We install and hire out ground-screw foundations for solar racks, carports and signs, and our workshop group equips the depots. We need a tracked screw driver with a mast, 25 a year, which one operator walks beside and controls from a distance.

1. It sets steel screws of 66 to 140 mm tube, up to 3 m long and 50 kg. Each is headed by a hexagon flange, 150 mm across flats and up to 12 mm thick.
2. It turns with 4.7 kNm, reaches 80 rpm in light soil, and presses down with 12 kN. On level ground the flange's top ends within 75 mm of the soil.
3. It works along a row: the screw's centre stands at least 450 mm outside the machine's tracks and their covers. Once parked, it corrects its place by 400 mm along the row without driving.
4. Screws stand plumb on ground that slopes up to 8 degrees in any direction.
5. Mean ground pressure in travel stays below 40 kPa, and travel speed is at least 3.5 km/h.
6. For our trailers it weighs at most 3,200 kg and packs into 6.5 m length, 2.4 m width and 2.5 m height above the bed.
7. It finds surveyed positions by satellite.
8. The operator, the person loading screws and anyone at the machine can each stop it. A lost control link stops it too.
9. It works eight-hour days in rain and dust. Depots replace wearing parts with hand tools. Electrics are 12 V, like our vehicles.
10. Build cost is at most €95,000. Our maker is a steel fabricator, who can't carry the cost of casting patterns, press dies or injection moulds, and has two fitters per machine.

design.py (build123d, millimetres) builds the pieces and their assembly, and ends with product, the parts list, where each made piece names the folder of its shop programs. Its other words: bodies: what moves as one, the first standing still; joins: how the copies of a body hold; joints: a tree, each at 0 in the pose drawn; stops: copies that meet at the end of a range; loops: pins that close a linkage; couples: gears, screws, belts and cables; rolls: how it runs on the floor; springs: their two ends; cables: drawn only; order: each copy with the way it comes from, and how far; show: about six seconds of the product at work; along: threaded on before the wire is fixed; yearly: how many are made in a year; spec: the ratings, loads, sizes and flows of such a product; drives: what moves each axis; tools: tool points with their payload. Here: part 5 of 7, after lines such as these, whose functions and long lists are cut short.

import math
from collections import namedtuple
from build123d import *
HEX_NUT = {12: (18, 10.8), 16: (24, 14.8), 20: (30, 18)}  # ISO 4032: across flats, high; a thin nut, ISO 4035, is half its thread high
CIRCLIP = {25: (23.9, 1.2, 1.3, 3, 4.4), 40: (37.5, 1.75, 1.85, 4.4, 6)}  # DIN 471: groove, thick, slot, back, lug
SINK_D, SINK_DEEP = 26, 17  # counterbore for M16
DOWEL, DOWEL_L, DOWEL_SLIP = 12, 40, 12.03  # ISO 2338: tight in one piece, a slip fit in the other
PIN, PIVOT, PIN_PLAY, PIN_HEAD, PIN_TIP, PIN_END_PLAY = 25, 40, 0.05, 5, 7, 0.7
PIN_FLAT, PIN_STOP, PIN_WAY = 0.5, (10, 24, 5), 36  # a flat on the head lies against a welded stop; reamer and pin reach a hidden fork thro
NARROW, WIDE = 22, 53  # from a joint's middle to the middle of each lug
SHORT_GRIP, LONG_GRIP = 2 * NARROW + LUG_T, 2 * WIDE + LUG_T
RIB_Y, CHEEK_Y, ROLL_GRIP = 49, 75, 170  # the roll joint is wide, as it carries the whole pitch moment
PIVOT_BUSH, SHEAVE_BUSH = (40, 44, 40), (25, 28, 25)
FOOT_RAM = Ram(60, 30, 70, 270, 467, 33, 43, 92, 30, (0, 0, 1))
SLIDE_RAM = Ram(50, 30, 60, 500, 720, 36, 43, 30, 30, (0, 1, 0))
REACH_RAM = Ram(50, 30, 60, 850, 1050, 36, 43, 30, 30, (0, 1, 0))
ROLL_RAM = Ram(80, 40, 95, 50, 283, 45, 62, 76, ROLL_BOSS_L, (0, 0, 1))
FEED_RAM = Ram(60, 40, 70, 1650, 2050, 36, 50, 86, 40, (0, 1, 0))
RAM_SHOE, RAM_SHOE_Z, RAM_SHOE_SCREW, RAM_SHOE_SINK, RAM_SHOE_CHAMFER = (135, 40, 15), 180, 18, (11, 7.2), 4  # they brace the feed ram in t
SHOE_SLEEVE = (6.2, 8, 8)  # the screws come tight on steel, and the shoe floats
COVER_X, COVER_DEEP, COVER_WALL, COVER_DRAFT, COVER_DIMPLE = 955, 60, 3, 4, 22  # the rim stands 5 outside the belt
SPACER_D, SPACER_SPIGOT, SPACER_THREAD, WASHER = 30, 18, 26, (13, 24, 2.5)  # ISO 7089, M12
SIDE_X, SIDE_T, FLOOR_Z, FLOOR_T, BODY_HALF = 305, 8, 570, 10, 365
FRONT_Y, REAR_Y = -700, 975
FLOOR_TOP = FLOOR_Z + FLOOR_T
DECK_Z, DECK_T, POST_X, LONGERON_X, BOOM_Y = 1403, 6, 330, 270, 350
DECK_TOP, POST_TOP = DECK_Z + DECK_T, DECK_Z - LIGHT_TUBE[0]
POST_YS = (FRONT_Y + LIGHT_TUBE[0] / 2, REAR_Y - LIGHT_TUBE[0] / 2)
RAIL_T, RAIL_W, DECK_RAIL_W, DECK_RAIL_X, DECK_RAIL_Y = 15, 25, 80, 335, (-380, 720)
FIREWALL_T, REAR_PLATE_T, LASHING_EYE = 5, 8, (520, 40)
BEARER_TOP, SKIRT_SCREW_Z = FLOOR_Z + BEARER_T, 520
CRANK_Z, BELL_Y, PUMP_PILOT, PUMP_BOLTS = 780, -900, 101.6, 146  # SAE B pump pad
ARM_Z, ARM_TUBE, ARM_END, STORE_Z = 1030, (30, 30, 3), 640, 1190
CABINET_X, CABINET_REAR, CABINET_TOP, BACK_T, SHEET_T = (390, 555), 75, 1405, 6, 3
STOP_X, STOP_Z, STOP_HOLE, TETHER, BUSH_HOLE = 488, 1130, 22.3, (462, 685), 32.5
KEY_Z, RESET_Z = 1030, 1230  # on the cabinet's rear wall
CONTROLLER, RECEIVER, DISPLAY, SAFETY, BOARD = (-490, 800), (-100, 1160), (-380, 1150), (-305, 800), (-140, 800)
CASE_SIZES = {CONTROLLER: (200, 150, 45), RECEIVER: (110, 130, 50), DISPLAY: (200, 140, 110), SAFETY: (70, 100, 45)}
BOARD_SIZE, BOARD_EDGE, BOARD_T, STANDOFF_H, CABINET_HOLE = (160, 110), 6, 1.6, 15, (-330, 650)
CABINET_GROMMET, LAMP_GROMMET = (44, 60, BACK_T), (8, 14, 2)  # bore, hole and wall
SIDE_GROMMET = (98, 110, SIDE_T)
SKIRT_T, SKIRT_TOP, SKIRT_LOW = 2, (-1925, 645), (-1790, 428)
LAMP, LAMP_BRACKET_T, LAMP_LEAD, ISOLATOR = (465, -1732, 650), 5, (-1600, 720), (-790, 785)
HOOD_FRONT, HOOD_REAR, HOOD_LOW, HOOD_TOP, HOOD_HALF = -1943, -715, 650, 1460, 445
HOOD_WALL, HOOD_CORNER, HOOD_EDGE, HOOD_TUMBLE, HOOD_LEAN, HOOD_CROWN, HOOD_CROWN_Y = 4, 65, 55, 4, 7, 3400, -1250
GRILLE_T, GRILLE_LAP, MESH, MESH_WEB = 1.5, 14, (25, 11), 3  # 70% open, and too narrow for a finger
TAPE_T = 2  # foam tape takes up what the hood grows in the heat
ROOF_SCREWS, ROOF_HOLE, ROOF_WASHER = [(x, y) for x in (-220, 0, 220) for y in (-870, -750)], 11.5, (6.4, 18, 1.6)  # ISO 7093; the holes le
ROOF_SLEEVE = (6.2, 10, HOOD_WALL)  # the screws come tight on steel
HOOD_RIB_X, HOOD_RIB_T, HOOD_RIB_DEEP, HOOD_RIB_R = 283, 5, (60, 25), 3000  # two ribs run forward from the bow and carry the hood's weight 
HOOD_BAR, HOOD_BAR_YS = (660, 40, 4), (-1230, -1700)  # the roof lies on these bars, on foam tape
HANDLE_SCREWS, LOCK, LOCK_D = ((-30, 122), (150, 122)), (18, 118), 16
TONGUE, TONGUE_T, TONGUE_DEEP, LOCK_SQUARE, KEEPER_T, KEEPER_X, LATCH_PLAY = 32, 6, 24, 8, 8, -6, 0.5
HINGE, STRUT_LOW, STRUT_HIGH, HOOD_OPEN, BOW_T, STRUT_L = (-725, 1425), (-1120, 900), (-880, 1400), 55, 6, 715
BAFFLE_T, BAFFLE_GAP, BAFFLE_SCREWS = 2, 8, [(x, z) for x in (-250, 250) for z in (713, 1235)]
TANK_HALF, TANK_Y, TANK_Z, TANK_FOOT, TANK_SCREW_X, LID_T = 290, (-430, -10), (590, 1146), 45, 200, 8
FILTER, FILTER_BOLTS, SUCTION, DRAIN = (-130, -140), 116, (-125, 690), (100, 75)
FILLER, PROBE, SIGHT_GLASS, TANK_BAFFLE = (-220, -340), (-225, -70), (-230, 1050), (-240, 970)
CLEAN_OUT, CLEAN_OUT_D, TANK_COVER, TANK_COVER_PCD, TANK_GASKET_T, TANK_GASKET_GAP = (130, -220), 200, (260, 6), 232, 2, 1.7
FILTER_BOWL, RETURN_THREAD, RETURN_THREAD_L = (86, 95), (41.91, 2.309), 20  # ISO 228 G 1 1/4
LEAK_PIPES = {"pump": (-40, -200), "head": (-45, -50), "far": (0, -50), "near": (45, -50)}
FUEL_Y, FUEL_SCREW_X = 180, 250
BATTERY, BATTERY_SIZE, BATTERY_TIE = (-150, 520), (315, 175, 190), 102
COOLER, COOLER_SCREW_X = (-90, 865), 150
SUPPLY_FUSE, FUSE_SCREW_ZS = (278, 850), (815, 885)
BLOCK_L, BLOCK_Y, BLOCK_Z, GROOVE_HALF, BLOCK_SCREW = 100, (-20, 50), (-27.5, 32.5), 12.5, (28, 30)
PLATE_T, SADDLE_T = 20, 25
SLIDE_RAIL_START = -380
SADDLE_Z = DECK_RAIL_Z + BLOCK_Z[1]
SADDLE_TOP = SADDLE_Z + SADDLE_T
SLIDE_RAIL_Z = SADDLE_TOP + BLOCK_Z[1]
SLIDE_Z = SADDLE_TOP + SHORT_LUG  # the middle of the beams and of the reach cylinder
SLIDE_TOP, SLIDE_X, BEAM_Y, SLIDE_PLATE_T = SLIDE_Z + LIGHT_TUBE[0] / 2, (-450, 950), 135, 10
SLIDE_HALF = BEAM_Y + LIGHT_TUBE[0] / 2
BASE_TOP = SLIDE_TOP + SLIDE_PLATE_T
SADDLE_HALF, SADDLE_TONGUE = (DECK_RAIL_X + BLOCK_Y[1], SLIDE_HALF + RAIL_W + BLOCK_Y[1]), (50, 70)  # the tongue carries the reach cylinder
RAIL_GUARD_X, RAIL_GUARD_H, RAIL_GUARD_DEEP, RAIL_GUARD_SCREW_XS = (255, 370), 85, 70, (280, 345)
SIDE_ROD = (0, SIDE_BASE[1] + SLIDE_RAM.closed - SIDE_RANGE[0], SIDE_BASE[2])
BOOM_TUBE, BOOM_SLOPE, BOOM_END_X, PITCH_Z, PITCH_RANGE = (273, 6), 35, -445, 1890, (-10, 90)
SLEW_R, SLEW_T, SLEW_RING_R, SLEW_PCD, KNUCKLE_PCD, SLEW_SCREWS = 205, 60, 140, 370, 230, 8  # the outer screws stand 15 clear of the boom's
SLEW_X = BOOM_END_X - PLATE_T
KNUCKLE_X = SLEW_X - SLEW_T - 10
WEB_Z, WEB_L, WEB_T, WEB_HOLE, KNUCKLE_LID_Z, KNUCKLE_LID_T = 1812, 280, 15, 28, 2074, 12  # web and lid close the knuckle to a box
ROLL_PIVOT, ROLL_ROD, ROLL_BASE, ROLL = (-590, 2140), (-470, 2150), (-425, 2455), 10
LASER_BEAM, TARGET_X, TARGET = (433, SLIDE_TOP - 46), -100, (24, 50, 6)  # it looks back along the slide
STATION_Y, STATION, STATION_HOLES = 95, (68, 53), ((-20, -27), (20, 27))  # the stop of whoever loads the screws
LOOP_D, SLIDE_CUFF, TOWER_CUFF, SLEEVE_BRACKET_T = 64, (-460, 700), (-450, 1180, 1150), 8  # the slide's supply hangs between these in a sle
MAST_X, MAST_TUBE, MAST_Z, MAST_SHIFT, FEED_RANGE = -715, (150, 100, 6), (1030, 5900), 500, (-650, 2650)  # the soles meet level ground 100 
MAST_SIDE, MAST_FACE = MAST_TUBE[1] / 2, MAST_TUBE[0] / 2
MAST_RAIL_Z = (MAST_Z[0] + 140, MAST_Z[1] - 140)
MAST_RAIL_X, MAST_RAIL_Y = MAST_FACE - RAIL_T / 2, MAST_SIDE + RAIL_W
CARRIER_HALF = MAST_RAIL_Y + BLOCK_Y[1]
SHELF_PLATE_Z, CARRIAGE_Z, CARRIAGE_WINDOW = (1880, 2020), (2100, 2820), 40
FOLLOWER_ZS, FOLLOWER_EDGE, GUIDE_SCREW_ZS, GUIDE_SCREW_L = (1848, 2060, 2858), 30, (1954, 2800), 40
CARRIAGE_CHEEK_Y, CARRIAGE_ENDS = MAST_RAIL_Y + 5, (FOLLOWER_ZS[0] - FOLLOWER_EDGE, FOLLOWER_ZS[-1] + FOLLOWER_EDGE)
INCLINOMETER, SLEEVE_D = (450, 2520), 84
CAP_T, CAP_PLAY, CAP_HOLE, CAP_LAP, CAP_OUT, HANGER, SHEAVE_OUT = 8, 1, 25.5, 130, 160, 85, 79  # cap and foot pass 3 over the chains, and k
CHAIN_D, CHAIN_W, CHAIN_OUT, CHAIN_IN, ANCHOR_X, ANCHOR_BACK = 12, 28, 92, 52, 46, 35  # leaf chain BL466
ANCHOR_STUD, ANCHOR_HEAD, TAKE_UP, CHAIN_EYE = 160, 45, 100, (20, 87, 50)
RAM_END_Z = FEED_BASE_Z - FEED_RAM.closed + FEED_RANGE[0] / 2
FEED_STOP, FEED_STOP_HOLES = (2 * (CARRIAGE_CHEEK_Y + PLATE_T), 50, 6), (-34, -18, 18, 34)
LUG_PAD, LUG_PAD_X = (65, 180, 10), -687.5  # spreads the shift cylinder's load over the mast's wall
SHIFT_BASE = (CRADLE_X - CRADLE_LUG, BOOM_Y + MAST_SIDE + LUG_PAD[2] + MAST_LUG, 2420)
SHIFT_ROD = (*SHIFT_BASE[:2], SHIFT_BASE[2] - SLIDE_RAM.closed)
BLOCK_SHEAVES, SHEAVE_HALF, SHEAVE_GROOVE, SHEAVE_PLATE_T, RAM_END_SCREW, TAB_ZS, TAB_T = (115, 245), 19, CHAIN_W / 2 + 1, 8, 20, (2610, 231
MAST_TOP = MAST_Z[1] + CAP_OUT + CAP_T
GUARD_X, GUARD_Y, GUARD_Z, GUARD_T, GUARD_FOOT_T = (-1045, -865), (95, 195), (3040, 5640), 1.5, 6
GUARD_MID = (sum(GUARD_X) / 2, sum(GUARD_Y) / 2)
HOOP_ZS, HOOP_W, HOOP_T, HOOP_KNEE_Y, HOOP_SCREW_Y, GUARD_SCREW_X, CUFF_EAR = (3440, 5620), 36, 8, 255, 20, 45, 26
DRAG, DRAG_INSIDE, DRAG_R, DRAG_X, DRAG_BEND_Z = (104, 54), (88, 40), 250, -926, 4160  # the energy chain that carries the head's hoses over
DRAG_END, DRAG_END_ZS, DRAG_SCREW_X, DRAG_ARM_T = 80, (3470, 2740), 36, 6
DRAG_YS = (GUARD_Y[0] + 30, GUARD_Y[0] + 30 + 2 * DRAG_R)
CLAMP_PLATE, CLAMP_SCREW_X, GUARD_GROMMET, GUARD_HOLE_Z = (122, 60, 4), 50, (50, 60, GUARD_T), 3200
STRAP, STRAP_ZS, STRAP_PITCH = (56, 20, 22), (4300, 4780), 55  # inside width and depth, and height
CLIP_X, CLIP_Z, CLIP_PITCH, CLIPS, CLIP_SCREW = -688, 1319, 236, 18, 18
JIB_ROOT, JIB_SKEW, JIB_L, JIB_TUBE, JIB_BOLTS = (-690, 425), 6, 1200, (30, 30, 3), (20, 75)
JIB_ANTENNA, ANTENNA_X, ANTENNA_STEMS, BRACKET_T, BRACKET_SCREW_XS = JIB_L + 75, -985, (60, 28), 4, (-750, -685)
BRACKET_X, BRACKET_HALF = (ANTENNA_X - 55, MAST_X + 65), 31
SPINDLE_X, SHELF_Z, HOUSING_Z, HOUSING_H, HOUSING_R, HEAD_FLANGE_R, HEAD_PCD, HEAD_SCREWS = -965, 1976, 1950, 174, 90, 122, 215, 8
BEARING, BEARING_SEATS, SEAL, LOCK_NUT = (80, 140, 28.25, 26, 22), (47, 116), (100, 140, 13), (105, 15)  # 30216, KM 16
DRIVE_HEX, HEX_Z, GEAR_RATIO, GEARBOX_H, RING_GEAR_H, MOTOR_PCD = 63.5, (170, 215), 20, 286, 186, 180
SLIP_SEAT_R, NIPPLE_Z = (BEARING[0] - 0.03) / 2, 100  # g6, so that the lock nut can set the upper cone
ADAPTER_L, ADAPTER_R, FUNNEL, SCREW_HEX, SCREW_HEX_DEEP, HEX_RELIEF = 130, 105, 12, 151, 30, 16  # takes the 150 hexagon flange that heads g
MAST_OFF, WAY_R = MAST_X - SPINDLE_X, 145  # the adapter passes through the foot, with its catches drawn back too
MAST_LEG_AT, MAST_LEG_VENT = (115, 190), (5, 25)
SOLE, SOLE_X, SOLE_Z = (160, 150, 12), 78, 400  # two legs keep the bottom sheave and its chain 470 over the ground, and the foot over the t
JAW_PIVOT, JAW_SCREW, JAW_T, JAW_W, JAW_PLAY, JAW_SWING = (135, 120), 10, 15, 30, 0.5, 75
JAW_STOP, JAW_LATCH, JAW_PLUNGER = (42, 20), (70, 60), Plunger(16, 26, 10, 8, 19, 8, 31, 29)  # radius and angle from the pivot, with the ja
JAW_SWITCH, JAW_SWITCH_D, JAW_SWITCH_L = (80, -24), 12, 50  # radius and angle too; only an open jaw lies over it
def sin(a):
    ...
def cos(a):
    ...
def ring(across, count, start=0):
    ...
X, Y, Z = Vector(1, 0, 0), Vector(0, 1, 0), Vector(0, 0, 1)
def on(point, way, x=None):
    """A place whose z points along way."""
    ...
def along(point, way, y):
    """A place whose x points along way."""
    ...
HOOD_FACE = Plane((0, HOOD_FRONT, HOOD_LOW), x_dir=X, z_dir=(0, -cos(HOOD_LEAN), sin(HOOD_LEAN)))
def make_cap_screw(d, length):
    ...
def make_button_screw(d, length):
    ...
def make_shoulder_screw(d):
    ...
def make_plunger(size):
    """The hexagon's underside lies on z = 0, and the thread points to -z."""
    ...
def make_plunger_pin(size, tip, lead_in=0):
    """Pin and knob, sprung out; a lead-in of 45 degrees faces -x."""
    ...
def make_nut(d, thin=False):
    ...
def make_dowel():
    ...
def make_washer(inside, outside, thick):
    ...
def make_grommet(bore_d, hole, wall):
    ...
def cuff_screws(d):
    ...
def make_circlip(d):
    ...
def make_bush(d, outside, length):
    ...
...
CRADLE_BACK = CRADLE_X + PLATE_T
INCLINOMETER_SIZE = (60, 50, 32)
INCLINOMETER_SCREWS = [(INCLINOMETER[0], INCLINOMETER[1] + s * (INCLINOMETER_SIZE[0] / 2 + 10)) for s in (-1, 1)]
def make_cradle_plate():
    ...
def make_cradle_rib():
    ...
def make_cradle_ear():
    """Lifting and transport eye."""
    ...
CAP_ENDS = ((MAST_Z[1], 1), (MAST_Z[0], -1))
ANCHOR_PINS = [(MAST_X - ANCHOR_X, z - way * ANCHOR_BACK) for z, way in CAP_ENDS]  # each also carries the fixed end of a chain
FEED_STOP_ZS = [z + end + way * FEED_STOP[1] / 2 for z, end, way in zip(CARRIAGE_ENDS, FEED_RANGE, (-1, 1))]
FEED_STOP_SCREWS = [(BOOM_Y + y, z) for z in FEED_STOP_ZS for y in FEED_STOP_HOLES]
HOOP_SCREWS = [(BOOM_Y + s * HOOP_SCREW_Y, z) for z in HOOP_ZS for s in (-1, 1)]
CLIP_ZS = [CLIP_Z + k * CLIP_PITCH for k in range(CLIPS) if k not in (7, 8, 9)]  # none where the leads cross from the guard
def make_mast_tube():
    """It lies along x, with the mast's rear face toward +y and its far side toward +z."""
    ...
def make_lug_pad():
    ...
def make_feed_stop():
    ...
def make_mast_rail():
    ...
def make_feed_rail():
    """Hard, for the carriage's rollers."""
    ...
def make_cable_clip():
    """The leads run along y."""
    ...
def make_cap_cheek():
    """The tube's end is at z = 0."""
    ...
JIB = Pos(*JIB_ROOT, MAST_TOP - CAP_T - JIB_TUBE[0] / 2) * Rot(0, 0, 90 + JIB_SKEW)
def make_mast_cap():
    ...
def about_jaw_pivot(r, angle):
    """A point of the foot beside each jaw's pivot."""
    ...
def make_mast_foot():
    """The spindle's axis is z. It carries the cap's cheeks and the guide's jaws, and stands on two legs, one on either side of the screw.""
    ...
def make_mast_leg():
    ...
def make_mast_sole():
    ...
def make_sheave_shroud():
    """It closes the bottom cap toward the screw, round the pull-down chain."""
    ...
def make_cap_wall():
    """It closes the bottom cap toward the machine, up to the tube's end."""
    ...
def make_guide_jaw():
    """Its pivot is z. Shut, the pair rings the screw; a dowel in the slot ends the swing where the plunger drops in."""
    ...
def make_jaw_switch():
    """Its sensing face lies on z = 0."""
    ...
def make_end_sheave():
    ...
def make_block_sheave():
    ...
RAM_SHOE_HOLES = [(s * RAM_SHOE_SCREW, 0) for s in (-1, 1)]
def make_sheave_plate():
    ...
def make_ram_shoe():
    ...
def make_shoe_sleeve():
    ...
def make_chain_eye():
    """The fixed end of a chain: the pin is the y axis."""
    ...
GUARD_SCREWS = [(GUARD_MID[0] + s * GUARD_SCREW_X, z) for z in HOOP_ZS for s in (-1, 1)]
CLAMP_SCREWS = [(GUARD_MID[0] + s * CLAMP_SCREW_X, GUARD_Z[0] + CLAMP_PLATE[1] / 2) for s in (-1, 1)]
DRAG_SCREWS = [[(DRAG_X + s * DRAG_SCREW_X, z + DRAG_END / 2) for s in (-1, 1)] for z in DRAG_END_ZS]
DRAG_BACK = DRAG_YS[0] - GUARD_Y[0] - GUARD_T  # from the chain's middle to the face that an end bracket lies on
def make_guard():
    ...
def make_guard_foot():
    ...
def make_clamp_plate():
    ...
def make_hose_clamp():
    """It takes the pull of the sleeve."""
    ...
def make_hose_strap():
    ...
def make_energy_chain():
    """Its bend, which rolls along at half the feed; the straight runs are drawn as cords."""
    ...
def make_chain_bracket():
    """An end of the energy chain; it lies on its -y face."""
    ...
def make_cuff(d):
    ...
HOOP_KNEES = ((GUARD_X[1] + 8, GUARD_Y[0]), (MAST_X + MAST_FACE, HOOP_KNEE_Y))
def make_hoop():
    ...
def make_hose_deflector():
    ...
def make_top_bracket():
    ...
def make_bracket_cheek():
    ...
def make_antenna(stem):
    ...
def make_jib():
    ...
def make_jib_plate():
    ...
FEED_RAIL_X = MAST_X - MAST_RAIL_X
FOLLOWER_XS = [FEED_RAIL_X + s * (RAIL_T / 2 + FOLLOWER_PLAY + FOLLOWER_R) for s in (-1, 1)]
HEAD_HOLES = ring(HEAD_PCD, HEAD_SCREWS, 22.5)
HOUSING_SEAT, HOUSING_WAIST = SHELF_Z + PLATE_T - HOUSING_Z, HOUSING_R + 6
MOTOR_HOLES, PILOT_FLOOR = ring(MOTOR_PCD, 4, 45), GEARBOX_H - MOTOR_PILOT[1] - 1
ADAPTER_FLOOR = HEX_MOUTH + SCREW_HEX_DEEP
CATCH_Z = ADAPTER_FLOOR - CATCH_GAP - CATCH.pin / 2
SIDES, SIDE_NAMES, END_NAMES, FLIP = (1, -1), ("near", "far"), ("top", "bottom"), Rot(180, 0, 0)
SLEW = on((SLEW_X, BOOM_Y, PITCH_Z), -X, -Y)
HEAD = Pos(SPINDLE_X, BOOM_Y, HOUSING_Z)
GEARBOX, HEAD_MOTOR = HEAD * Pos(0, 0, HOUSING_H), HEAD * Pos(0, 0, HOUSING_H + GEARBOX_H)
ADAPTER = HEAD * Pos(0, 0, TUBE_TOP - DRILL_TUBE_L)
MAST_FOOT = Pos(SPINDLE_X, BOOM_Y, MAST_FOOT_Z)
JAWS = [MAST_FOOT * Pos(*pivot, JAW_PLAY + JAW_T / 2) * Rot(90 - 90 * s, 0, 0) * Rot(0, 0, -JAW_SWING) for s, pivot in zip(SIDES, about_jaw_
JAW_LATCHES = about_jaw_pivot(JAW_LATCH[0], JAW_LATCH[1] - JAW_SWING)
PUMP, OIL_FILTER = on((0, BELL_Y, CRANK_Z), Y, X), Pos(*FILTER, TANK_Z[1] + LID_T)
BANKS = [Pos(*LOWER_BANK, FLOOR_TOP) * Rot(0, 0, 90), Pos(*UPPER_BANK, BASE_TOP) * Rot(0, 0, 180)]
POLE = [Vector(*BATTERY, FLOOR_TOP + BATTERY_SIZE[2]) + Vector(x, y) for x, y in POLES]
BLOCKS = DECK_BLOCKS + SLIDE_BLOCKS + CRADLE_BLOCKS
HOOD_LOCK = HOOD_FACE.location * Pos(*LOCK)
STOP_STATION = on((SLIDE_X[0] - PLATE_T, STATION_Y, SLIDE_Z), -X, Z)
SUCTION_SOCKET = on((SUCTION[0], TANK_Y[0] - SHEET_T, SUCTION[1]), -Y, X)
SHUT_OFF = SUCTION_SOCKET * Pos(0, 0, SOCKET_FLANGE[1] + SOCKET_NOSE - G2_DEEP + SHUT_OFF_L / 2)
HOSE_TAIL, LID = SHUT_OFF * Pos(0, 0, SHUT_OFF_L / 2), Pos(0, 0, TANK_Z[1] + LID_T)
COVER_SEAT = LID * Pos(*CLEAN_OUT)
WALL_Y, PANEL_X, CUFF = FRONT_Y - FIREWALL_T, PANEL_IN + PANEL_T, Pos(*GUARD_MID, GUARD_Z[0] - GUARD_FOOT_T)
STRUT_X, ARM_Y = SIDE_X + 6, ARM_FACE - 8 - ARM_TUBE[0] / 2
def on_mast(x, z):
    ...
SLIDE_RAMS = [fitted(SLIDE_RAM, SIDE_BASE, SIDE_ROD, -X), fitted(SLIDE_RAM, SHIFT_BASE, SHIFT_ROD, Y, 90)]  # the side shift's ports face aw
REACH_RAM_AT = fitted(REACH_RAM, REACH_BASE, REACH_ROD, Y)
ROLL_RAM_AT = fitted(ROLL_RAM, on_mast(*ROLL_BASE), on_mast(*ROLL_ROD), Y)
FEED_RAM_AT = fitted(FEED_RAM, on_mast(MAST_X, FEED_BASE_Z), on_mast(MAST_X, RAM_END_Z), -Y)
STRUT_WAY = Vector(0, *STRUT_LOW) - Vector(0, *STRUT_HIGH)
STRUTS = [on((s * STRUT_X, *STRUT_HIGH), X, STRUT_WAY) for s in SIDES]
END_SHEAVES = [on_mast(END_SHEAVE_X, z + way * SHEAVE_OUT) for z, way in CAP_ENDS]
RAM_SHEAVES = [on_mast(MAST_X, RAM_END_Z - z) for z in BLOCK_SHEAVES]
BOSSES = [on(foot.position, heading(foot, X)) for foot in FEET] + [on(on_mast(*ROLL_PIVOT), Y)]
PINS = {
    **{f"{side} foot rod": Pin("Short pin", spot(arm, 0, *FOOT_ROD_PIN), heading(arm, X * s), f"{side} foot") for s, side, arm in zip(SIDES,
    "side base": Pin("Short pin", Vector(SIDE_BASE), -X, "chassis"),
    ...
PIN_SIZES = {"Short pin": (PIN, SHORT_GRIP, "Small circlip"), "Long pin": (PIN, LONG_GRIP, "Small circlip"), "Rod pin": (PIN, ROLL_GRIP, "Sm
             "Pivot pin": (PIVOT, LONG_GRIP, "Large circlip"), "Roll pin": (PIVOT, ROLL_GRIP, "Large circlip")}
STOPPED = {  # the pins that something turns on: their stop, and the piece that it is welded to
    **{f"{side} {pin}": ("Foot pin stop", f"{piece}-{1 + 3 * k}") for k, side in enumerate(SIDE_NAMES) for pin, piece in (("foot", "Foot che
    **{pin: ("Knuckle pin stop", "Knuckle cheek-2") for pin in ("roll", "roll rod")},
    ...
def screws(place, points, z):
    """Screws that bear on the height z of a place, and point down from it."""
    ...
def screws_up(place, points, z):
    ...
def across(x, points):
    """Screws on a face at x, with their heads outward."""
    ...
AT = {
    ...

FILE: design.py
    "Hood rib": [Pos(s * HOOD_RIB_X, 0, 0) for s in SIDES],
    "Hood bar": [under_roof(y, TAPE_T + HOOD_BAR[2] / 2) * Pos(-HOOD_BAR[0] / 2, 0, 0) for y in HOOD_BAR_YS],
    "Roof tape": [under_roof(y, TAPE_T) for y in HOOD_BAR_YS],
    "Roof sleeve": screws(Pos(), ROOF_SCREWS, HOOD_TOP - HOOD_WALL),
    "Roof washer": screws(Pos(), ROOF_SCREWS, HOOD_TOP),
    "Roof screw": screws(Pos(), ROOF_SCREWS, HOOD_TOP + ROOF_WASHER[2]),
    "Handle screw": screws_up(HOOD_FACE.location, HANDLE_SCREWS, -HOOD_WALL),
    "Tongue screw": screws_up(HOOD_LOCK, [(0, 0)], -TONGUE_DEEP - TONGUE_T),
    "Strut tube": STRUTS,
    "Strut rod": [strut * Pos(STRUT_WAY.length - STRUT_L, 0, 0) for strut in STRUTS],
    "Shoulder screw": [at for s in SIDES for at in across(s * SIDE_X, (HINGE, STRUT_HIGH, STRUT_LOW))],
    # engine, tanks and valves
    "Engine mount": screws(Pos(), ENGINE_FEET, BEARER_TOP),
    "Mount nut": screws_up(Pos(), ENGINE_FEET, FLOOR_Z),
    "Engine screw": screws(Pos(), ENGINE_FEET, ENGINE_Z + ENGINE_FOOT_T),
    "Pump screw": screws(PUMP, ring(PUMP_BOLTS, 2), 15),
    "Radiator screw": screws_up(Pos(), RADIATOR_FEET, FLOOR_Z),
    "Deck screw": screws(Pos(), INTAKE_SCREWS + SILENCER_SCREWS, DECK_TOP + 5),
    "Tank half": (TANK_HALVES := [Pos(0, sum(TANK_Y) / 2, 0) * Rot(0, 0, 90 - 90 * s) for s in SIDES]),
    "Drain": [at for half in TANK_HALVES for at in screws_up(half, [DRAIN], TANK_Z[0])],
    "Leak pipe": screws(LID, LEAK_PIPES.values(), 0),
    "Tank cover screw": screws(COVER_SEAT, TANK_COVER_HOLES, TANK_GASKET_GAP + TANK_COVER[1]),
    "Baffle screw": [on((x, RADIATOR_FRONT - BAFFLE_T, z), -Y) for x, z in BAFFLE_SCREWS],
    "Tank screw": screws(Pos(), TANK_SCREWS, FLOOR_TOP + SHEET_T),
    "Filter screw": screws(OIL_FILTER, ring(FILTER_BOLTS, 2), 10),
    "Fuel tank screw": screws(Pos(), FUEL_SCREWS, FLOOR_TOP + 12),
    "Battery screw": screws(Pos(), BATTERY_SCREWS, FLOOR_TOP + BATTERY_SIZE[2] + 4),
    "Cooler screw": screws(Pos(), COOLER_SCREWS, FLOOR_TOP + 6),
    "Valve bank": BANKS,
    "Bank screw": [at for bank in BANKS for at in screws(bank, BANK_HOLES, 12)],
    # saddle, slide, knuckle and cradle
    "Guide block": BLOCKS,
    "Guide shoe": BLOCKS,
    "Guide shim": BLOCKS,
    "Block screw": [at for place in BLOCKS for at in screws_up(place, BLOCK_HOLES, BLOCK_Z[0] + SINK_DEEP)],
    "Slide barrel": [barrel for barrel, _ in SLIDE_RAMS],
    "Slide rod": [end for _, end in SLIDE_RAMS],
    "Long lug": [on(Vector(SIDE_ROD) + X * (s * NARROW), X, -Z) for s in SIDES],
    "Rail guard screw": [on((x, BOOM_Y - SADDLE_HALF[1] - SHEET_T, SADDLE_Z + SADDLE_T / 2), -Y) for x in RAIL_GUARD_SCREW_XS],
    "Slide beam": [Pos(SLIDE_X[0], BOOM_Y + s * BEAM_Y, SLIDE_Z) for s in SIDES],
    "Slide rail": [Pos(SLIDE_RAIL_START, BOOM_Y + s * (SLIDE_HALF + RAIL_W / 2), SLIDE_RAIL_Z) for s in SIDES],
    "Sensor screw": screws(Pos(), SENSOR_SCREWS, BASE_TOP),
    "Base screw": screws(Pos(), BASE_SCREWS, BASE_TOP),
    "Station screw": screws(STOP_STATION, STATION_HOLES, 3),
    "Loop cuff": (LOOP_CUFFS := [Pos(*TOWER_CUFF), Pos(*SLIDE_CUFF, SLIDE_TOP)]),
    "Loop cuff screw": [at for cuff in LOOP_CUFFS for at in screws_up(cuff, cuff_screws(LOOP_D), -10)],
    "Slew screw": screws(SLEW, SLEW_HOLES, SLEW_T - SINK_DEEP),
    "Slew dowel": screws(SLEW, SLEW_DOWELS, -DOWEL_L / 2),
    "Knuckle dowel": screws(SLEW, KNUCKLE_DOWELS, SLEW_X - KNUCKLE_X - DOWEL_L / 2),
    "Knuckle screw": screws(SLEW, KNUCKLE_HOLES, SLEW_X - KNUCKLE_X + PLATE_T),
    "Knuckle cheek": [Pos(0, BOOM_Y + s * CHEEK_Y, 0) for s in SIDES],
    "Cradle rib": [Pos(0, BOOM_Y + s * RIB_Y, 0) for s in SIDES],
    "Cradle lug": [on(Vector(SHIFT_BASE) + Y * (s * NARROW), Y, -X) for s in SIDES],
    "Inclinometer screw": [on((CRADLE_BACK + 5, y, z), X) for y, z in INCLINOMETER_SCREWS],
    # mast
    **{name: [along((MAST_X + t * MAST_RAIL_X, BOOM_Y + s * (MAST_SIDE + RAIL_W / 2), MAST_RAIL_Z[0]), Z, Y) for s in SIDES] for name, t in zip(("Mast rail", "Feed rail"), SIDES)},
    "Mast lug": [on(Vector(SHIFT_ROD) + X * (s * NARROW), X, Y) for s in SIDES],
    "Cable clip": (CLIPS_AT := [on((CLIP_X, BOOM_Y - MAST_SIDE, z), -Y, X) for z in CLIP_ZS]),
    "Clip screw": [clip * Pos(-CLIP_SCREW, 0, 2) for clip in CLIPS_AT],
    "Chain eye": [on(on_mast(*point), Z * way, X) for point, (_, way) in zip(ANCHOR_PINS, CAP_ENDS)],
    "Cap cheek": [Pos(MAST_X, BOOM_Y + s * (MAST_SIDE + CAP_PLAY + CAP_T / 2), z) * Rot(90 - 90 * way, 0, 0) for z, way in CAP_ENDS for s in SIDES],
    "Mast leg": [along((SPINDLE_X + MAST_LEG_AT[0], BOOM_Y + s * MAST_LEG_AT[1], SOLE_Z + SOLE[2]), Z, X) for s in SIDES],
    "Mast sole": [Pos(SPINDLE_X + SOLE_X, BOOM_Y + s * (WAY_R + SOLE[1] / 2), SOLE_Z) for s in SIDES],
    "Guide jaw": JAWS,
    "Jaw screw": screws(MAST_FOOT, about_jaw_pivot(0, 0), 0),
    "Jaw dowel": screws(MAST_FOOT, about_jaw_pivot(*JAW_STOP), -PLATE_T),
    "Jaw plunger": (JAW_PLUNGERS := screws(MAST_FOOT, JAW_LATCHES, 2 * JAW_PLAY + JAW_PLUNGER.long)),
    "Jaw plunger pin": JAW_PLUNGERS,
    "Jaw plunger nut": screws(MAST_FOOT, JAW_LATCHES, JAW_PLAY + JAW_T),
    "Jaw switch": (JAW_SWITCHES := screws(MAST_FOOT, about_jaw_pivot(*JAW_SWITCH), -JAW_PLAY)),
    "End sheave": [on(point, Y) for point in END_SHEAVES],
    "Block sheave": [on(point, Y) for point in RAM_SHEAVES],
    "Sheave bush": [on(point + Y * (s * MAST_SIDE), -Y * s) for point in END_SHEAVES for s in SIDES] + [on(point - Y * (SHEAVE_BUSH[2] / 2), Y) for point in RAM_SHEAVES],
    "Sheave plate": [Pos(MAST_X, BOOM_Y + s * (SHORT_GRIP - SHEAVE_PLATE_T) / 2, RAM_END_Z) for s in SIDES],
    "Sheave plate screw": [on((MAST_X, BOOM_Y + s * SHORT_GRIP / 2, RAM_END_Z + t * RAM_END_SCREW), Y * s) for s in SIDES for t in SIDES],
    "Ram shoe": (RAM_SHOES := [on((MAST_X, BOOM_Y + s * SHORT_GRIP / 2, RAM_END_Z - RAM_SHOE_Z), Y * s, X) for s in SIDES]),
    "Shoe sleeve": (SHOE_SLEEVES := [at for shoe in RAM_SHOES for at in screws(shoe, RAM_SHOE_HOLES, 0)]),
    "Ram shoe screw": [sleeve * Pos(0, 0, SHOE_SLEEVE[2]) for sleeve in SHOE_SLEEVES],
    "Feed stop": [on(on_mast(MAST_X - MAST_FACE, z), -X, Y) for z in FEED_STOP_ZS],
    "Feed stop screw": across(MAST_X - MAST_FACE - FEED_STOP[2], FEED_STOP_SCREWS),
    "Hoop": [Pos(0, 0, z) for z in HOOP_ZS],
    "Hoop screw": [on((MAST_X + MAST_FACE + HOOP_T, y, z), X) for y, z in HOOP_SCREWS],
    "Guard screw": [on((x, GUARD_Y[0] + GUARD_T, z), Y) for x, z in GUARD_SCREWS],
    "Cuff screw": screws_up(CUFF, cuff_screws(SLEEVE_D), -10),
    "Clamp screw": [on((x, GUARD_Y[0] - CLAMP_PLATE[2], z), -Y) for x, z in CLAMP_SCREWS],
    "Hose strap": [on((GUARD_X[1], GUARD_MID[1] + 2, z + k * STRAP_PITCH), Z, -Y) for z in STRAP_ZS for k in (-1, 0, 1)],
    "Chain bracket": [Pos(DRAG_X, y, z) * Rot(0, 0, 90 - 90 * s) for y, z, s in zip(DRAG_YS, DRAG_END_ZS, SIDES)],
    "Guard bracket screw": [on((x, GUARD_Y[0], z), -Y) for x, z in DRAG_SCREWS[0]],
    "Bracket cheek": [Pos(MAST_X, BOOM_Y + s * (BRACKET_HALF + BRACKET_T / 2), MAST_TOP) for s in SIDES],
    "Top bracket screw": screws(Pos(0, BOOM_Y, 0), [(x, 0) for x in BRACKET_SCREW_XS], MAST_TOP + BRACKET_T),
    "Jib screw": screws_up(JIB, [(x, 0) for x in JIB_BOLTS], JIB_TUBE[0] / 2 - JIB_TUBE[2]),
    "Antenna screw": [Pos(ANTENNA_X, BOOM_Y, MAST_TOP) * FLIP, JIB * Pos(JIB_ANTENNA, 0, -JIB_TUBE[0] / 2 - BRACKET_T) * FLIP],
    # carriage and head
    "Chain tab": [Pos(0, BOOM_Y, z) for z in TAB_ZS],
    "Chain anchor": [on(on_mast(MAST_X - CHAIN_OUT, z + s * (TAB_T / 2 + HEX_NUT[16][1] + TAKE_UP)), Z * s, X) for z, s in zip(TAB_ZS, SIDES)],
    "Anchor lock nut": [on(on_mast(MAST_X - CHAIN_OUT, z + s * TAB_T / 2), Z * s, Y) for z, s in zip(TAB_ZS, SIDES)],
    "Carriage cheek": [Pos(0, BOOM_Y + s * (CARRIAGE_CHEEK_Y + PLATE_T / 2), 0) for s in SIDES],
    "Follower stud": (FOLLOWERS := [on((x, BOOM_Y + s * CARRIAGE_CHEEK_Y, z), Y * s) for s in SIDES for x in FOLLOWER_XS for z in FOLLOWER_ZS]),
    "Follower ring": FOLLOWERS,
    "Follower nut": [stud * Pos(0, 0, PLATE_T) for stud in FOLLOWERS],
    "Guide screw": [on((FEED_RAIL_X, BOOM_Y + s * (MAST_RAIL_Y + 0.1), z), Y * s) for s in SIDES for z in GUIDE_SCREW_ZS],
    "Guide nut": [on((FEED_RAIL_X, BOOM_Y + s * (CARRIAGE_CHEEK_Y + PLATE_T), z), Y * s) for s in SIDES for z in GUIDE_SCREW_ZS],
    "Arm bracket screw": [on((x, DRAG_YS[1] + DRAG_BACK + DRAG_ARM_T, z), Y) for x, z in DRAG_SCREWS[1]],
    "Grease nipple": [HEAD * on((-HOUSING_WAIST, 0, NIPPLE_Z), -X)],
    "Magnet screw": screws_up(ADAPTER, [(0, 0)], ADAPTER_FLOOR + 12),
    "Catch": (CATCHES := [ADAPTER * on((s * ADAPTER_R, 0, CATCH_Z), X * s, Z) for s in SIDES]),
    "Catch pin": CATCHES,
    "Chain anchor nut": [on(on_mast(MAST_X - CHAIN_OUT, z - s * TAB_T / 2), -Z * s, Y) for z, s in zip(TAB_ZS, SIDES)],
    "Shelf apron": [Pos(SPINDLE_X, BOOM_Y, SHELF_Z), Pos(SPINDLE_X, BOOM_Y, SHELF_PLATE_Z[0]) * FLIP],
    "Bearing cup": (BEARINGS := [HEAD * Pos(0, 0, BEARING_SEATS[0]) * FLIP, HEAD * Pos(0, 0, BEARING_SEATS[1])]),
    "Bearing cone": BEARINGS,
    "Housing screw": screws_up(HEAD, HEAD_HOLES, SHELF_Z - HOUSING_Z),
    "Gearbox screw": screws(GEARBOX, HEAD_HOLES, RING_GEAR_H),
    "Head motor screw": screws(HEAD_MOTOR, MOTOR_HOLES, 18),
}
PINNED, STOP_OF = {}, {}  # for each pin of PINS, its copy and that of its circlip; and the copy of its stop
for key, pin in PINS.items():
    d, grip, clip = PIN_SIZES[pin.piece]
    AT.setdefault(pin.piece, []).append(on(pin.middle + pin.head * (grip / 2), pin.head, -Z))
    AT.setdefault(clip, []).append(AT[pin.piece][-1] * Pos(0, 0, 0.05 - grip - PIN_END_PLAY - CIRCLIP[d][2]))
    PINNED[key] = [f"{name}-{len(AT[name])}" for name in (pin.piece, clip)]
    if key in STOPPED:
        seat = MAST_SIDE + CAP_PLAY + CAP_T - grip / 2 if STOPPED[key][0] == "Cap pin stop" else 0
        AT.setdefault(STOPPED[key][0], []).append(AT[pin.piece][-1] * Pos(d / 2 + PIN_FLAT + 0.5, 0, seat))
        STOP_OF[key] = f"{STOPPED[key][0]}-{len(AT[STOPPED[key][0]])}"


def copies(name, piece):
    return [place * piece for place in AT[name]]


if __name__ == "__main__":
    assembly = Compound(children=[
        Pos(0, 0, FLOOR_Z) * make_floor(),  # Floor-1
        *copies("Side plate", make_side_plate()),  # Side plate
        *copies("Cross tube", make_cross_tube()),  # Cross tube
        *copies("Tie lug", make_tie_lug()),  # Tie lug
        *copies("Leg", make_leg()),  # Leg
        *copies("Leg flange", make_leg_flange()),  # Leg flange
        Pos(0, REAR_Y, 0) * make_rear_plate(),  # Rear plate-1
        Pos(0, FRONT_Y, 0) * make_firewall(),  # Firewall-1
        *copies("Bearer", make_bearer()),  # Bearer
        *copies("Post", make_post()),  # Post
        along((POST_X, POST_YS[1], FLOOR_TOP), Z, Y) * make_arm_post(),  # Arm post-1
        *copies("Top cross beam", make_top_cross_beam()),  # Top cross beam
        *copies("Longeron", make_longeron()),  # Longeron

        Pos(0, 0, DECK_Z) * make_deck(),  # Deck-1
        *copies("Deck rail", make_deck_rail()),  # Deck rail
        *copies("Side grommet", make_grommet(*SIDE_GROMMET)),  # Side grommet
        *copies("Hinge lug", make_hinge_lug()),  # Hinge lug
        *copies("Short lug", make_short_lug()),  # Short lug
        Pos(*LASHING_EYE, FLOOR_Z) * make_lashing_eye(),  # Lashing eye-1
        Pos() * make_sleeve_bracket(),  # Sleeve bracket-1
        *copies("Loop cuff", make_cuff(LOOP_D)),  # Loop cuff
        *copies("Loop cuff screw", make_cap_screw(6, 16)),  # Loop cuff screw
        *copies("Track", make_track()),  # Track
        *copies("Frame top", make_frame_top()),  # Frame top
        *copies("Outer frame wall", make_outer_frame_wall()),  # Outer frame wall
        *copies("Inner frame wall", make_inner_frame_wall()),  # Inner frame wall
        *copies("Bulkhead", make_bulkhead()),  # Bulkhead
        *copies("Frame nose", make_frame_nose()),  # Frame nose
        *copies("Track skid", make_track_skid()),  # Track skid
        *copies("Motor plate", make_motor_plate()),  # Motor plate
        *copies("Motor rib", make_motor_rib()),  # Motor rib
        *copies("Frame pad", make_frame_pad()),  # Frame pad
        *copies("Cover spacer", make_cover_spacer()),  # Cover spacer
        *copies("Valve cover", make_valve_cover()),  # Valve cover
        *copies("Valve cover screw", make_button_screw(8, 10)),  # Valve cover screw
        *copies("Travel motor", make_travel_motor()),  # Travel motor
        *copies("Travel hub", make_travel_hub()),  # Travel hub
        *copies("Sprocket", make_sprocket()),  # Sprocket
        *copies("Drive screw", make_cap_screw(12, 30)),  # Drive screw
        *copies("Sprocket screw", make_cap_screw(12, 35)),  # Sprocket screw
        *copies("Roller", make_roller()),  # Roller
        *copies("Roller shaft", make_roller_shaft()),  # Roller shaft
        *copies("Outer roller screw", make_cap_screw(16, 30)),  # Outer roller screw
        *copies("Inner roller screw", make_cap_screw(16, 30)),  # Inner roller screw
        *copies("Idler", make_idler()),  # Idler
        *copies("Idler carrier", make_idler_carrier()),  # Idler carrier
        *copies("Yoke", make_yoke()),  # Yoke
        *copies("Yoke screw", make_cap_screw(12, 30)),  # Yoke screw
        *copies("Tensioner", make_tensioner()),  # Tensioner
        *copies("Tensioner screw", make_cap_screw(12, 25)),  # Tensioner screw
        *copies("Recoil spring", make_recoil_spring()),  # Recoil spring
        *copies("Recoil nut", make_nut(20)),  # Recoil nut
        *copies("Leg screw", make_cap_screw(16, 30)),  # Leg screw
        *copies("Leg dowel", make_dowel()),  # Leg dowel
        on((COVER_X, 0, 0), X, Y) * make_near_track_cover(),  # Near track cover-1
        on((-COVER_X, 0, 0), -X, -Y) * make_far_track_cover(),  # Far track cover-1
        *copies("Cover washer", make_washer(*WASHER)),  # Cover washer
        *copies("Cover screw", make_cap_screw(12, 20)),  # Cover screw
        *copies("Foot stub", make_foot_stub()),  # Foot stub
        *copies("Foot cheek", make_foot_cheek()),  # Foot cheek
        *copies("Foot arm", make_foot_arm()),  # Foot arm
        *copies("Arm cover", make_arm_cover()),  # Arm cover
        *copies("Foot plate", make_foot_plate()),  # Foot plate
        *copies("Foot barrel", make_barrel(FOOT_RAM)),  # Foot barrel
        *copies("Foot rod", make_rod(FOOT_RAM)),  # Foot rod
        *copies("Pivot boss", make_pivot_boss()),  # Pivot boss
        *copies("Pivot bush", make_bush(*PIVOT_BUSH)),  # Pivot bush
        *copies("Short pin", make_short_pin()),  # Short pin
        *copies("Long pin", make_long_pin()),  # Long pin
        *copies("Pivot pin", make_pivot_pin()),  # Pivot pin
        *copies("Roll pin", make_roll_pin()),  # Roll pin
        *copies("Rod pin", make_rod_pin()),  # Rod pin
        *copies("Small circlip", make_circlip(PIN)),  # Small circlip
        *copies("Large circlip", make_circlip(PIVOT)),  # Large circlip
        *copies("Foot pin stop", make_pin_stop()),  # Foot pin stop
        *copies("Knuckle pin stop", make_pin_stop()),  # Knuckle pin stop
        *copies("Cradle pin stop", make_pin_stop()),  # Cradle pin stop
        *copies("Cap pin stop", make_pin_stop()),  # Cap pin stop
        Pos() * make_tray(),  # Tray-1
        *copies("Tray screw", make_cap_screw(8, 12)),  # Tray screw
        Pos(0, ARM_FACE, 0) * make_arm_root(),  # Arm root-1
        Pos(POST_X - 25, ARM_Y, ARM_Z) * make_side_arm(),  # Side arm-1
        Pos(ARM_END, ARM_Y, ARM_Z) * make_arm_fork(),  # Arm fork-1
        *copies("Arm screw", make_cap_screw(6, 16)),  # Arm screw
        Pos() * make_accumulator_bracket(),  # Accumulator bracket-1
        Pos() * make_accumulator(),  # Accumulator-1
        *copies("Accumulator bracket screw", make_cap_screw(6, 10)),  # Accumulator bracket screw
        *copies("Accumulator screw", make_cap_screw(8, 16)),  # Accumulator screw
        Pos() * make_exhaust_shield(),  # Exhaust shield-1
        Pos() * make_shield_cheek(),  # Shield cheek-1
        *copies("Shield screw", make_button_screw(6, 10)),  # Shield screw
        Pos() * make_cabinet_back(),  # Cabinet back-1
        on((BACK_X - BACK_T / 2, *CABINET_HOLE), X) * make_grommet(*CABINET_GROMMET),  # Cabinet grommet-1
        Pos() * make_cabinet(),  # Cabinet-1
        Pos() * make_front_panel(),  # Front panel-1
        Pos() * make_pane(),  # Pane-1
        Pos() * make_hatch(),  # Hatch-1
        *copies("Panel boss", make_panel_boss()),  # Panel boss
        Pos() * make_window_gasket(),  # Window gasket-1
        Pos() * make_hatch_gasket(),  # Hatch gasket-1
        *copies("Panel screw", make_button_screw(6, 10)),  # Panel screw
        *copies("Hatch screw", make_button_screw(6, 12)),  # Hatch screw
        on((BACK_X, *CONTROLLER), X, Y) * make_case(*CASE_SIZES[CONTROLLER]),  # Controller-1
        on((BACK_X, *RECEIVER), X, Y) * make_case(*CASE_SIZES[RECEIVER]),  # Receiver-1
        on((BACK_X, *DISPLAY), X, Y) * make_case(*CASE_SIZES[DISPLAY]),  # Display-1
        on((BACK_X, *SAFETY), X, Y) * make_case(*CASE_SIZES[SAFETY]),  # Safety relay-1
        *copies("Case screw", make_cap_screw(6, 12)),  # Case screw
        on((BACK_X + STANDOFF_H, *BOARD), X, Y) * make_board(),  # Board-1
        *copies("Standoff", make_standoff()),  # Standoff
        *copies("Board screw", make_cap_screw(4, 8)),  # Board screw
        *copies("Stop button", make_stop_button()),  # Stop button
        *copies("Stop contacts", make_stop_contacts()),  # Stop contacts
        on((STOP_X, CABINET_REAR, KEY_Z), Y) * make_key_switch(),  # Key switch-1
        on((STOP_X, CABINET_REAR, RESET_Z), Y) * make_reset_button(),  # Reset button-1
        *copies("Switch contacts", make_stop_contacts()),  # Switch contacts
        on((TETHER[0], WALL_Y, TETHER[1]), -Y) * make_tether_socket(),  # Tether socket-1
        on((BODY_HALF, *ISOLATOR), X) * make_isolator(),  # Isolator-1
        *copies("Panel nut", make_panel_nut()),  # Panel nut
        Pos() * make_skirt(),  # Skirt-1
        Pos(BODY_HALF - SKIRT_T / 2, 0, 0) * make_near_skirt_side(),  # Near skirt side-1
        Pos(SKIRT_T / 2 - BODY_HALF, 0, 0) * make_far_skirt_side(),  # Far skirt side-1
        *copies("Skirt screw", make_button_screw(8, 10)),  # Skirt screw
        Pos() * make_hood_seal(),  # Hood seal-1
        *copies("Lamp grommet", make_grommet(*LAMP_GROMMET)),  # Lamp grommet
        *copies("Lamp bracket", make_lamp_bracket()),  # Lamp bracket
        *copies("Lamp", make_lamp()),  # Lamp
        *copies("Lamp lens", make_lamp_lens()),  # Lamp lens
        *copies("Lamp screw", make_cap_screw(10, 20)),  # Lamp screw
        Pos() * make_hood(),  # Hood-1
        HOOD_FACE.offset(-HOOD_WALL - TAPE_T - GRILLE_T).location * make_front_grille(),  # Front grille-1
        *copies("Side grille", make_side_grille()),  # Side grille
        HOOD_FACE.offset(-HOOD_WALL - TAPE_T).location * make_front_tape(),  # Front tape-1
        *copies("Side tape", make_side_tape()),  # Side tape
        *copies("Hood trim", make_hood_trim()),  # Hood trim
        Pos() * make_edge_trim(),  # Edge trim-1
        HOOD_FACE.location * make_hood_handle(),  # Hood handle-1
        *copies("Handle screw", make_button_screw(6, 16)),  # Handle screw
        HOOD_LOCK * make_lock_barrel(),  # Lock barrel-1
        HOOD_LOCK * make_lock_tongue(),  # Lock tongue-1
        *copies("Tongue screw", make_button_screw(6, 10)),  # Tongue screw
        Pos(KEEPER_X, 0, 0) * make_keeper(),  # Keeper-1
        Pos() * make_hood_bow(),  # Hood bow-1
        *copies("Hood rib", make_hood_rib()),  # Hood rib
        *copies("Hood bar", make_hood_bar()),  # Hood bar
        *copies("Roof tape", make_roof_tape()),  # Roof tape
        *copies("Roof sleeve", make_washer(*ROOF_SLEEVE)),  # Roof sleeve
        *copies("Roof washer", make_washer(*ROOF_WASHER)),  # Roof washer
        *copies("Roof screw", make_button_screw(6, 12)),  # Roof screw
        *copies("Strut tube", make_strut_tube()),  # Strut tube
        *copies("Strut rod", make_strut_rod()),  # Strut rod
        *copies("Shoulder screw", make_shoulder_screw(8)),  # Shoulder screw
        *copies("Engine mount", make_engine_mount()),  # Engine mount
        *copies("Mount nut", make_nut(12)),  # Mount nut
        Pos() * make_engine(),  # Engine-1
        *copies("Engine screw", make_cap_screw(12, 25)),  # Engine screw
        PUMP * make_pump(),  # Pump-1
        *copies("Pump screw", make_cap_screw(12, 35)),  # Pump screw
        Pos() * make_radiator(),  # Radiator-1
        *copies("Radiator screw", make_cap_screw(12, 20)),  # Radiator screw
        Pos() * make_air_baffle(),  # Air baffle-1
        *copies("Baffle screw", make_button_screw(6, 12)),  # Baffle screw
        Pos() * make_air_cleaner(),  # Air cleaner-1
        Pos() * make_silencer(),  # Silencer-1
        *copies("Deck screw", make_cap_screw(6, 12)),  # Deck screw
        *copies("Tank half", make_tank_half()),  # Tank half
        Pos(0, TANK_Y[0], 0) * make_tank_front(),  # Tank front-1
        Pos(0, TANK_Y[1], 0) * Rot(0, 0, 180) * make_tank_rear(),  # Tank rear-1
        Pos() * make_tank_lid(),  # Tank lid-1
        SUCTION_SOCKET * make_suction_socket(),  # Suction socket-1
        *copies("Drain", make_drain()),  # Drain
        Pos(0, TANK_BAFFLE[0], 0) * make_tank_baffle(),  # Tank baffle-1
        SHUT_OFF * make_shut_off(),  # Shut-off-1
        SHUT_OFF * make_shut_off_lever(),  # Shut-off lever-1
        HOSE_TAIL * make_hose_tail(),  # Hose tail-1
        COVER_SEAT * make_tank_gasket(),  # Tank gasket-1
        COVER_SEAT * Pos(0, 0, TANK_GASKET_GAP) * make_tank_cover(),  # Tank cover-1
        *copies("Tank cover screw", make_cap_screw(8, 16)),  # Tank cover screw
        LID * Pos(*FILLER) * make_filler(),  # Filler-1
        LID * Pos(*PROBE) * make_oil_probe(),  # Oil probe-1
        on((SIGHT_GLASS[0], TANK_Y[0] - SHEET_T, SIGHT_GLASS[1]), -Y) * make_sight_glass(),  # Sight glass-1
        *copies("Tank screw", make_cap_screw(10, 16)),  # Tank screw
        OIL_FILTER * make_return_filter(),  # Return filter-1
        OIL_FILTER * Pos(0, 0, -FILTER_BOWL[1]) * make_return_pipe(),  # Return pipe-1
        *copies("Leak pipe", make_leak_pipe()),  # Leak pipe
        *copies("Filter screw", make_cap_screw(8, 20)),  # Filter screw
        Pos(0, FUEL_Y, FLOOR_TOP) * make_fuel_tank(),  # Fuel tank-1
        *copies("Fuel tank screw", make_cap_screw(10, 25)),  # Fuel tank screw
        Pos(*BATTERY, FLOOR_TOP) * make_battery(),  # Battery-1
        Pos(*BATTERY, FLOOR_TOP) * make_battery_frame(),  # Battery frame-1
        Pos(*BATTERY, FLOOR_TOP + BATTERY_SIZE[2] - 2) * make_battery_clamp(),  # Battery clamp-1
        *copies("Battery screw", make_cap_screw(8, 200)),  # Battery screw
        Pos(POLE[0]) * make_pole_fuse(),  # Pole fuse-1
        on((SUPPLY_FUSE[0], WALL_Y, SUPPLY_FUSE[1]), -Y, X) * make_supply_fuse(),  # Supply fuse-1
        *copies("Fuse screw", make_cap_screw(4, 10)),  # Fuse screw
        Pos(*COOLER, FLOOR_TOP) * make_oil_cooler(),  # Oil cooler-1
        *copies("Cooler screw", make_cap_screw(10, 16)),  # Cooler screw
        *copies("Valve bank", make_valve_bank()),  # Valve bank
        *copies("Bank screw", make_cap_screw(10, 25)),  # Bank screw
        Pos(0, 0, SADDLE_Z) * make_saddle(),  # Saddle-1
        Pos(TARGET_X, LASER_BEAM[0], SADDLE_TOP) * make_laser_target(),  # Laser target-1
        Pos(0, 0, SADDLE_Z) * make_rail_guard(),  # Rail guard-1
        *copies("Rail guard screw", make_button_screw(6, 12)),  # Rail guard screw
        *copies("Long lug", make_long_lug()),  # Long lug
        *copies("Guide block", make_guide_block()),  # Guide block
        *copies("Guide shoe", make_guide_shoe()),  # Guide shoe
        *copies("Guide shim", make_guide_shim()),  # Guide shim
        *copies("Block screw", make_cap_screw(16, 60)),  # Block screw
        *copies("Slide barrel", make_barrel(SLIDE_RAM)),  # Slide barrel
        *copies("Slide rod", make_rod(SLIDE_RAM)),  # Slide rod
        REACH_RAM_AT[0] * make_barrel(REACH_RAM),  # Reach barrel-1
        REACH_RAM_AT[1] * make_rod(REACH_RAM),  # Reach rod-1
        *copies("Slide beam", make_slide_beam()),  # Slide beam
        *copies("Slide rail", make_slide_rail()),  # Slide rail
        Pos() * make_slide_front(),  # Slide front-1
        Pos() * make_boom_base(),  # Boom base-1
        *copies("Base screw", make_cap_screw(10, 25)),  # Base screw
        STOP_STATION * make_stop_station(),  # Stop station-1
        STOP_STATION * Pos(0, 0, STATION[1]) * make_station_head(),  # Station head-1
        *copies("Station screw", make_cap_screw(4, 10)),  # Station screw
        Pos() * make_tail_plate(),  # Tail plate-1
        Pos() * make_reach_sensor(),  # Reach sensor-1
        *copies("Sensor screw", make_cap_screw(6, 20)),  # Sensor screw
        along(on_mast(BOOM_END_X, PITCH_Z), (cos(BOOM_SLOPE), 0, -sin(BOOM_SLOPE)), (-sin(BOOM_SLOPE), 0, -cos(BOOM_SLOPE))) * make_boom(),  # Boom-1
        Pos(BOOM_END_X, BOOM_Y, BASE_TOP) * make_boom_gusset(),  # Boom gusset-1
        SLEW * make_boom_flange(),  # Boom flange-1
        SLEW * make_slew_housing(),  # Slew housing-1
        SLEW * make_slew_ring(),  # Slew ring-1
        *copies("Slew screw", make_cap_screw(16, 60)),  # Slew screw
        *copies("Slew dowel", make_dowel()),  # Slew dowel
        *copies("Knuckle dowel", make_dowel()),  # Knuckle dowel
        SLEW * Pos(0, 0, SLEW_X - KNUCKLE_X) * make_knuckle_plate(),  # Knuckle plate-1
        *copies("Knuckle cheek", make_knuckle_cheek()),  # Knuckle cheek
        on(on_mast(KNUCKLE_FACE, WEB_Z), (-cos(ROLL), 0, -sin(ROLL)), -Y) * make_knuckle_web(),  # Knuckle web-1
        Pos(KNUCKLE_FACE, BOOM_Y, KNUCKLE_LID_Z) * make_knuckle_lid(),  # Knuckle lid-1
        *copies("Knuckle screw", make_cap_screw(16, 45)),  # Knuckle screw
        ROLL_RAM_AT[0] * make_barrel(ROLL_RAM),  # Roll barrel-1
        ROLL_RAM_AT[1] * make_rod(ROLL_RAM),  # Roll rod-1
        Pos() * make_cradle_plate(),  # Cradle plate-1
        *copies("Cradle rib", make_cradle_rib()),  # Cradle rib
        BOSSES[2] * make_roll_boss(),  # Roll boss-1
        *copies("Cradle lug", make_cradle_lug()),  # Cradle lug
        Pos(0, BOOM_Y - CARRIER_HALF, 0) * make_cradle_ear(),  # Cradle ear-1
        on((CRADLE_BACK, *INCLINOMETER), X, Z) * make_case(*INCLINOMETER_SIZE),  # Inclinometer-1
        *copies("Inclinometer screw", make_cap_screw(6, 20)),  # Inclinometer screw
        along(on_mast(MAST_X, MAST_Z[0]), Z, X) * make_mast_tube(),  # Mast tube-1
        *copies("Mast rail", make_mast_rail()),  # Mast rail
        *copies("Feed rail", make_feed_rail()),  # Feed rail
        *copies("Mast lug", make_mast_lug()),  # Mast lug
        *copies("Cable clip", make_cable_clip()),  # Cable clip
        *copies("Clip screw", make_cap_screw(4, 8)),  # Clip screw
        *copies("Chain eye", make_chain_eye()),  # Chain eye
        *copies("Cap cheek", make_cap_cheek()),  # Cap cheek
        Pos(0, 0, MAST_TOP - CAP_T) * make_mast_cap(),  # Mast cap-1
        MAST_FOOT * make_mast_foot(),  # Mast foot-1
        MAST_FOOT * make_sheave_shroud(),  # Sheave shroud-1
        MAST_FOOT * make_cap_wall(),  # Cap wall-1
        *copies("Mast leg", make_mast_leg()),  # Mast leg
        *copies("Mast sole", make_mast_sole()),  # Mast sole
        *copies("Guide jaw", make_guide_jaw()),  # Guide jaw
        *copies("Jaw screw", make_shoulder_screw(JAW_SCREW)),  # Jaw screw
        *copies("Jaw dowel", make_dowel()),  # Jaw dowel
        *copies("Jaw plunger", make_plunger(JAW_PLUNGER)),  # Jaw plunger
        *copies("Jaw plunger pin", make_plunger_pin(JAW_PLUNGER, JAW_PLUNGER.long + JAW_PLUNGER.travel)),  # Jaw plunger pin
        *copies("Jaw plunger nut", make_nut(JAW_PLUNGER.thread, thin=True)),  # Jaw plunger nut
        *copies("Jaw switch", make_jaw_switch()),  # Jaw switch
        on((LUG_PAD_X, BOOM_Y + MAST_SIDE, SHIFT_ROD[2]), Y, X) * make_lug_pad(),  # Lug pad-1
        *copies("End sheave", make_end_sheave()),  # End sheave
        *copies("Block sheave", make_block_sheave()),  # Block sheave
        *copies("Sheave bush", make_bush(*SHEAVE_BUSH)),  # Sheave bush
        FEED_RAM_AT[0] * make_barrel(FEED_RAM),  # Feed barrel-1
        FEED_RAM_AT[1] * make_rod(FEED_RAM),  # Feed rod-1
        *copies("Sheave plate", make_sheave_plate()),  # Sheave plate
        *copies("Sheave plate screw", make_cap_screw(12, 25)),  # Sheave plate screw
        *copies("Ram shoe", make_ram_shoe()),  # Ram shoe
        *copies("Shoe sleeve", make_shoe_sleeve()),  # Shoe sleeve
        *copies("Ram shoe screw", make_cap_screw(6, 16)),  # Ram shoe screw
        *copies("Feed stop", make_feed_stop()),  # Feed stop
        *copies("Feed stop screw", make_button_screw(6, 12)),  # Feed stop screw
        *copies("Hoop", make_hoop()),  # Hoop
        *copies("Hoop screw", make_cap_screw(6, 16)),  # Hoop screw
        Pos(*HOOP_KNEES[0], HOOP_ZS[1]) * along((0, 0, 0), Vector(HOOP_KNEES[1]) - Vector(HOOP_KNEES[0]), Y) * make_hose_deflector(),  # Hose deflector-1
        Pos() * make_guard(),  # Guard-1
        Pos(*GUARD_MID, GUARD_Z[0]) * make_guard_foot(),  # Guard foot-1
        *copies("Guard screw", make_button_screw(6, 10)),  # Guard screw
        CUFF * make_cuff(SLEEVE_D),  # Cuff-1
        *copies("Cuff screw", make_cap_screw(6, 16)),  # Cuff screw
        on((GUARD_MID[0], GUARD_Y[0], CLAMP_SCREWS[0][1]), -Y, X) * make_clamp_plate(),  # Clamp plate-1
        Pos(*GUARD_MID, CLAMP_SCREWS[0][1]) * make_hose_clamp(),  # Hose clamp-1
        *copies("Clamp screw", make_cap_screw(6, 16)),  # Clamp screw
        on((GUARD_X[1] - GUARD_T / 2, GUARD_MID[1], GUARD_HOLE_Z), X) * make_grommet(*GUARD_GROMMET),  # Guard grommet-1
        *copies("Hose strap", make_hose_strap()),  # Hose strap
        Pos(DRAG_X, sum(DRAG_YS) / 2, DRAG_BEND_Z) * make_energy_chain(),  # Energy chain-1
        *copies("Chain bracket", make_chain_bracket()),  # Chain bracket
        *copies("Guard bracket screw", make_button_screw(6, 12)),  # Guard bracket screw
        *copies("Arm bracket screw", make_button_screw(6, 16)),  # Arm bracket screw
        Pos() * make_top_bracket(),  # Top bracket-1
        *copies("Bracket cheek", make_bracket_cheek()),  # Bracket cheek
        *copies("Top bracket screw", make_cap_screw(8, 12)),  # Top bracket screw
        JIB * make_jib(),  # Jib-1
        JIB * make_jib_plate(),  # Jib plate-1
        *copies("Jib screw", make_cap_screw(8, 12)),  # Jib screw
        Pos(ANTENNA_X, BOOM_Y, MAST_TOP + BRACKET_T) * make_antenna(ANTENNA_STEMS[0]),  # Mast antenna-1
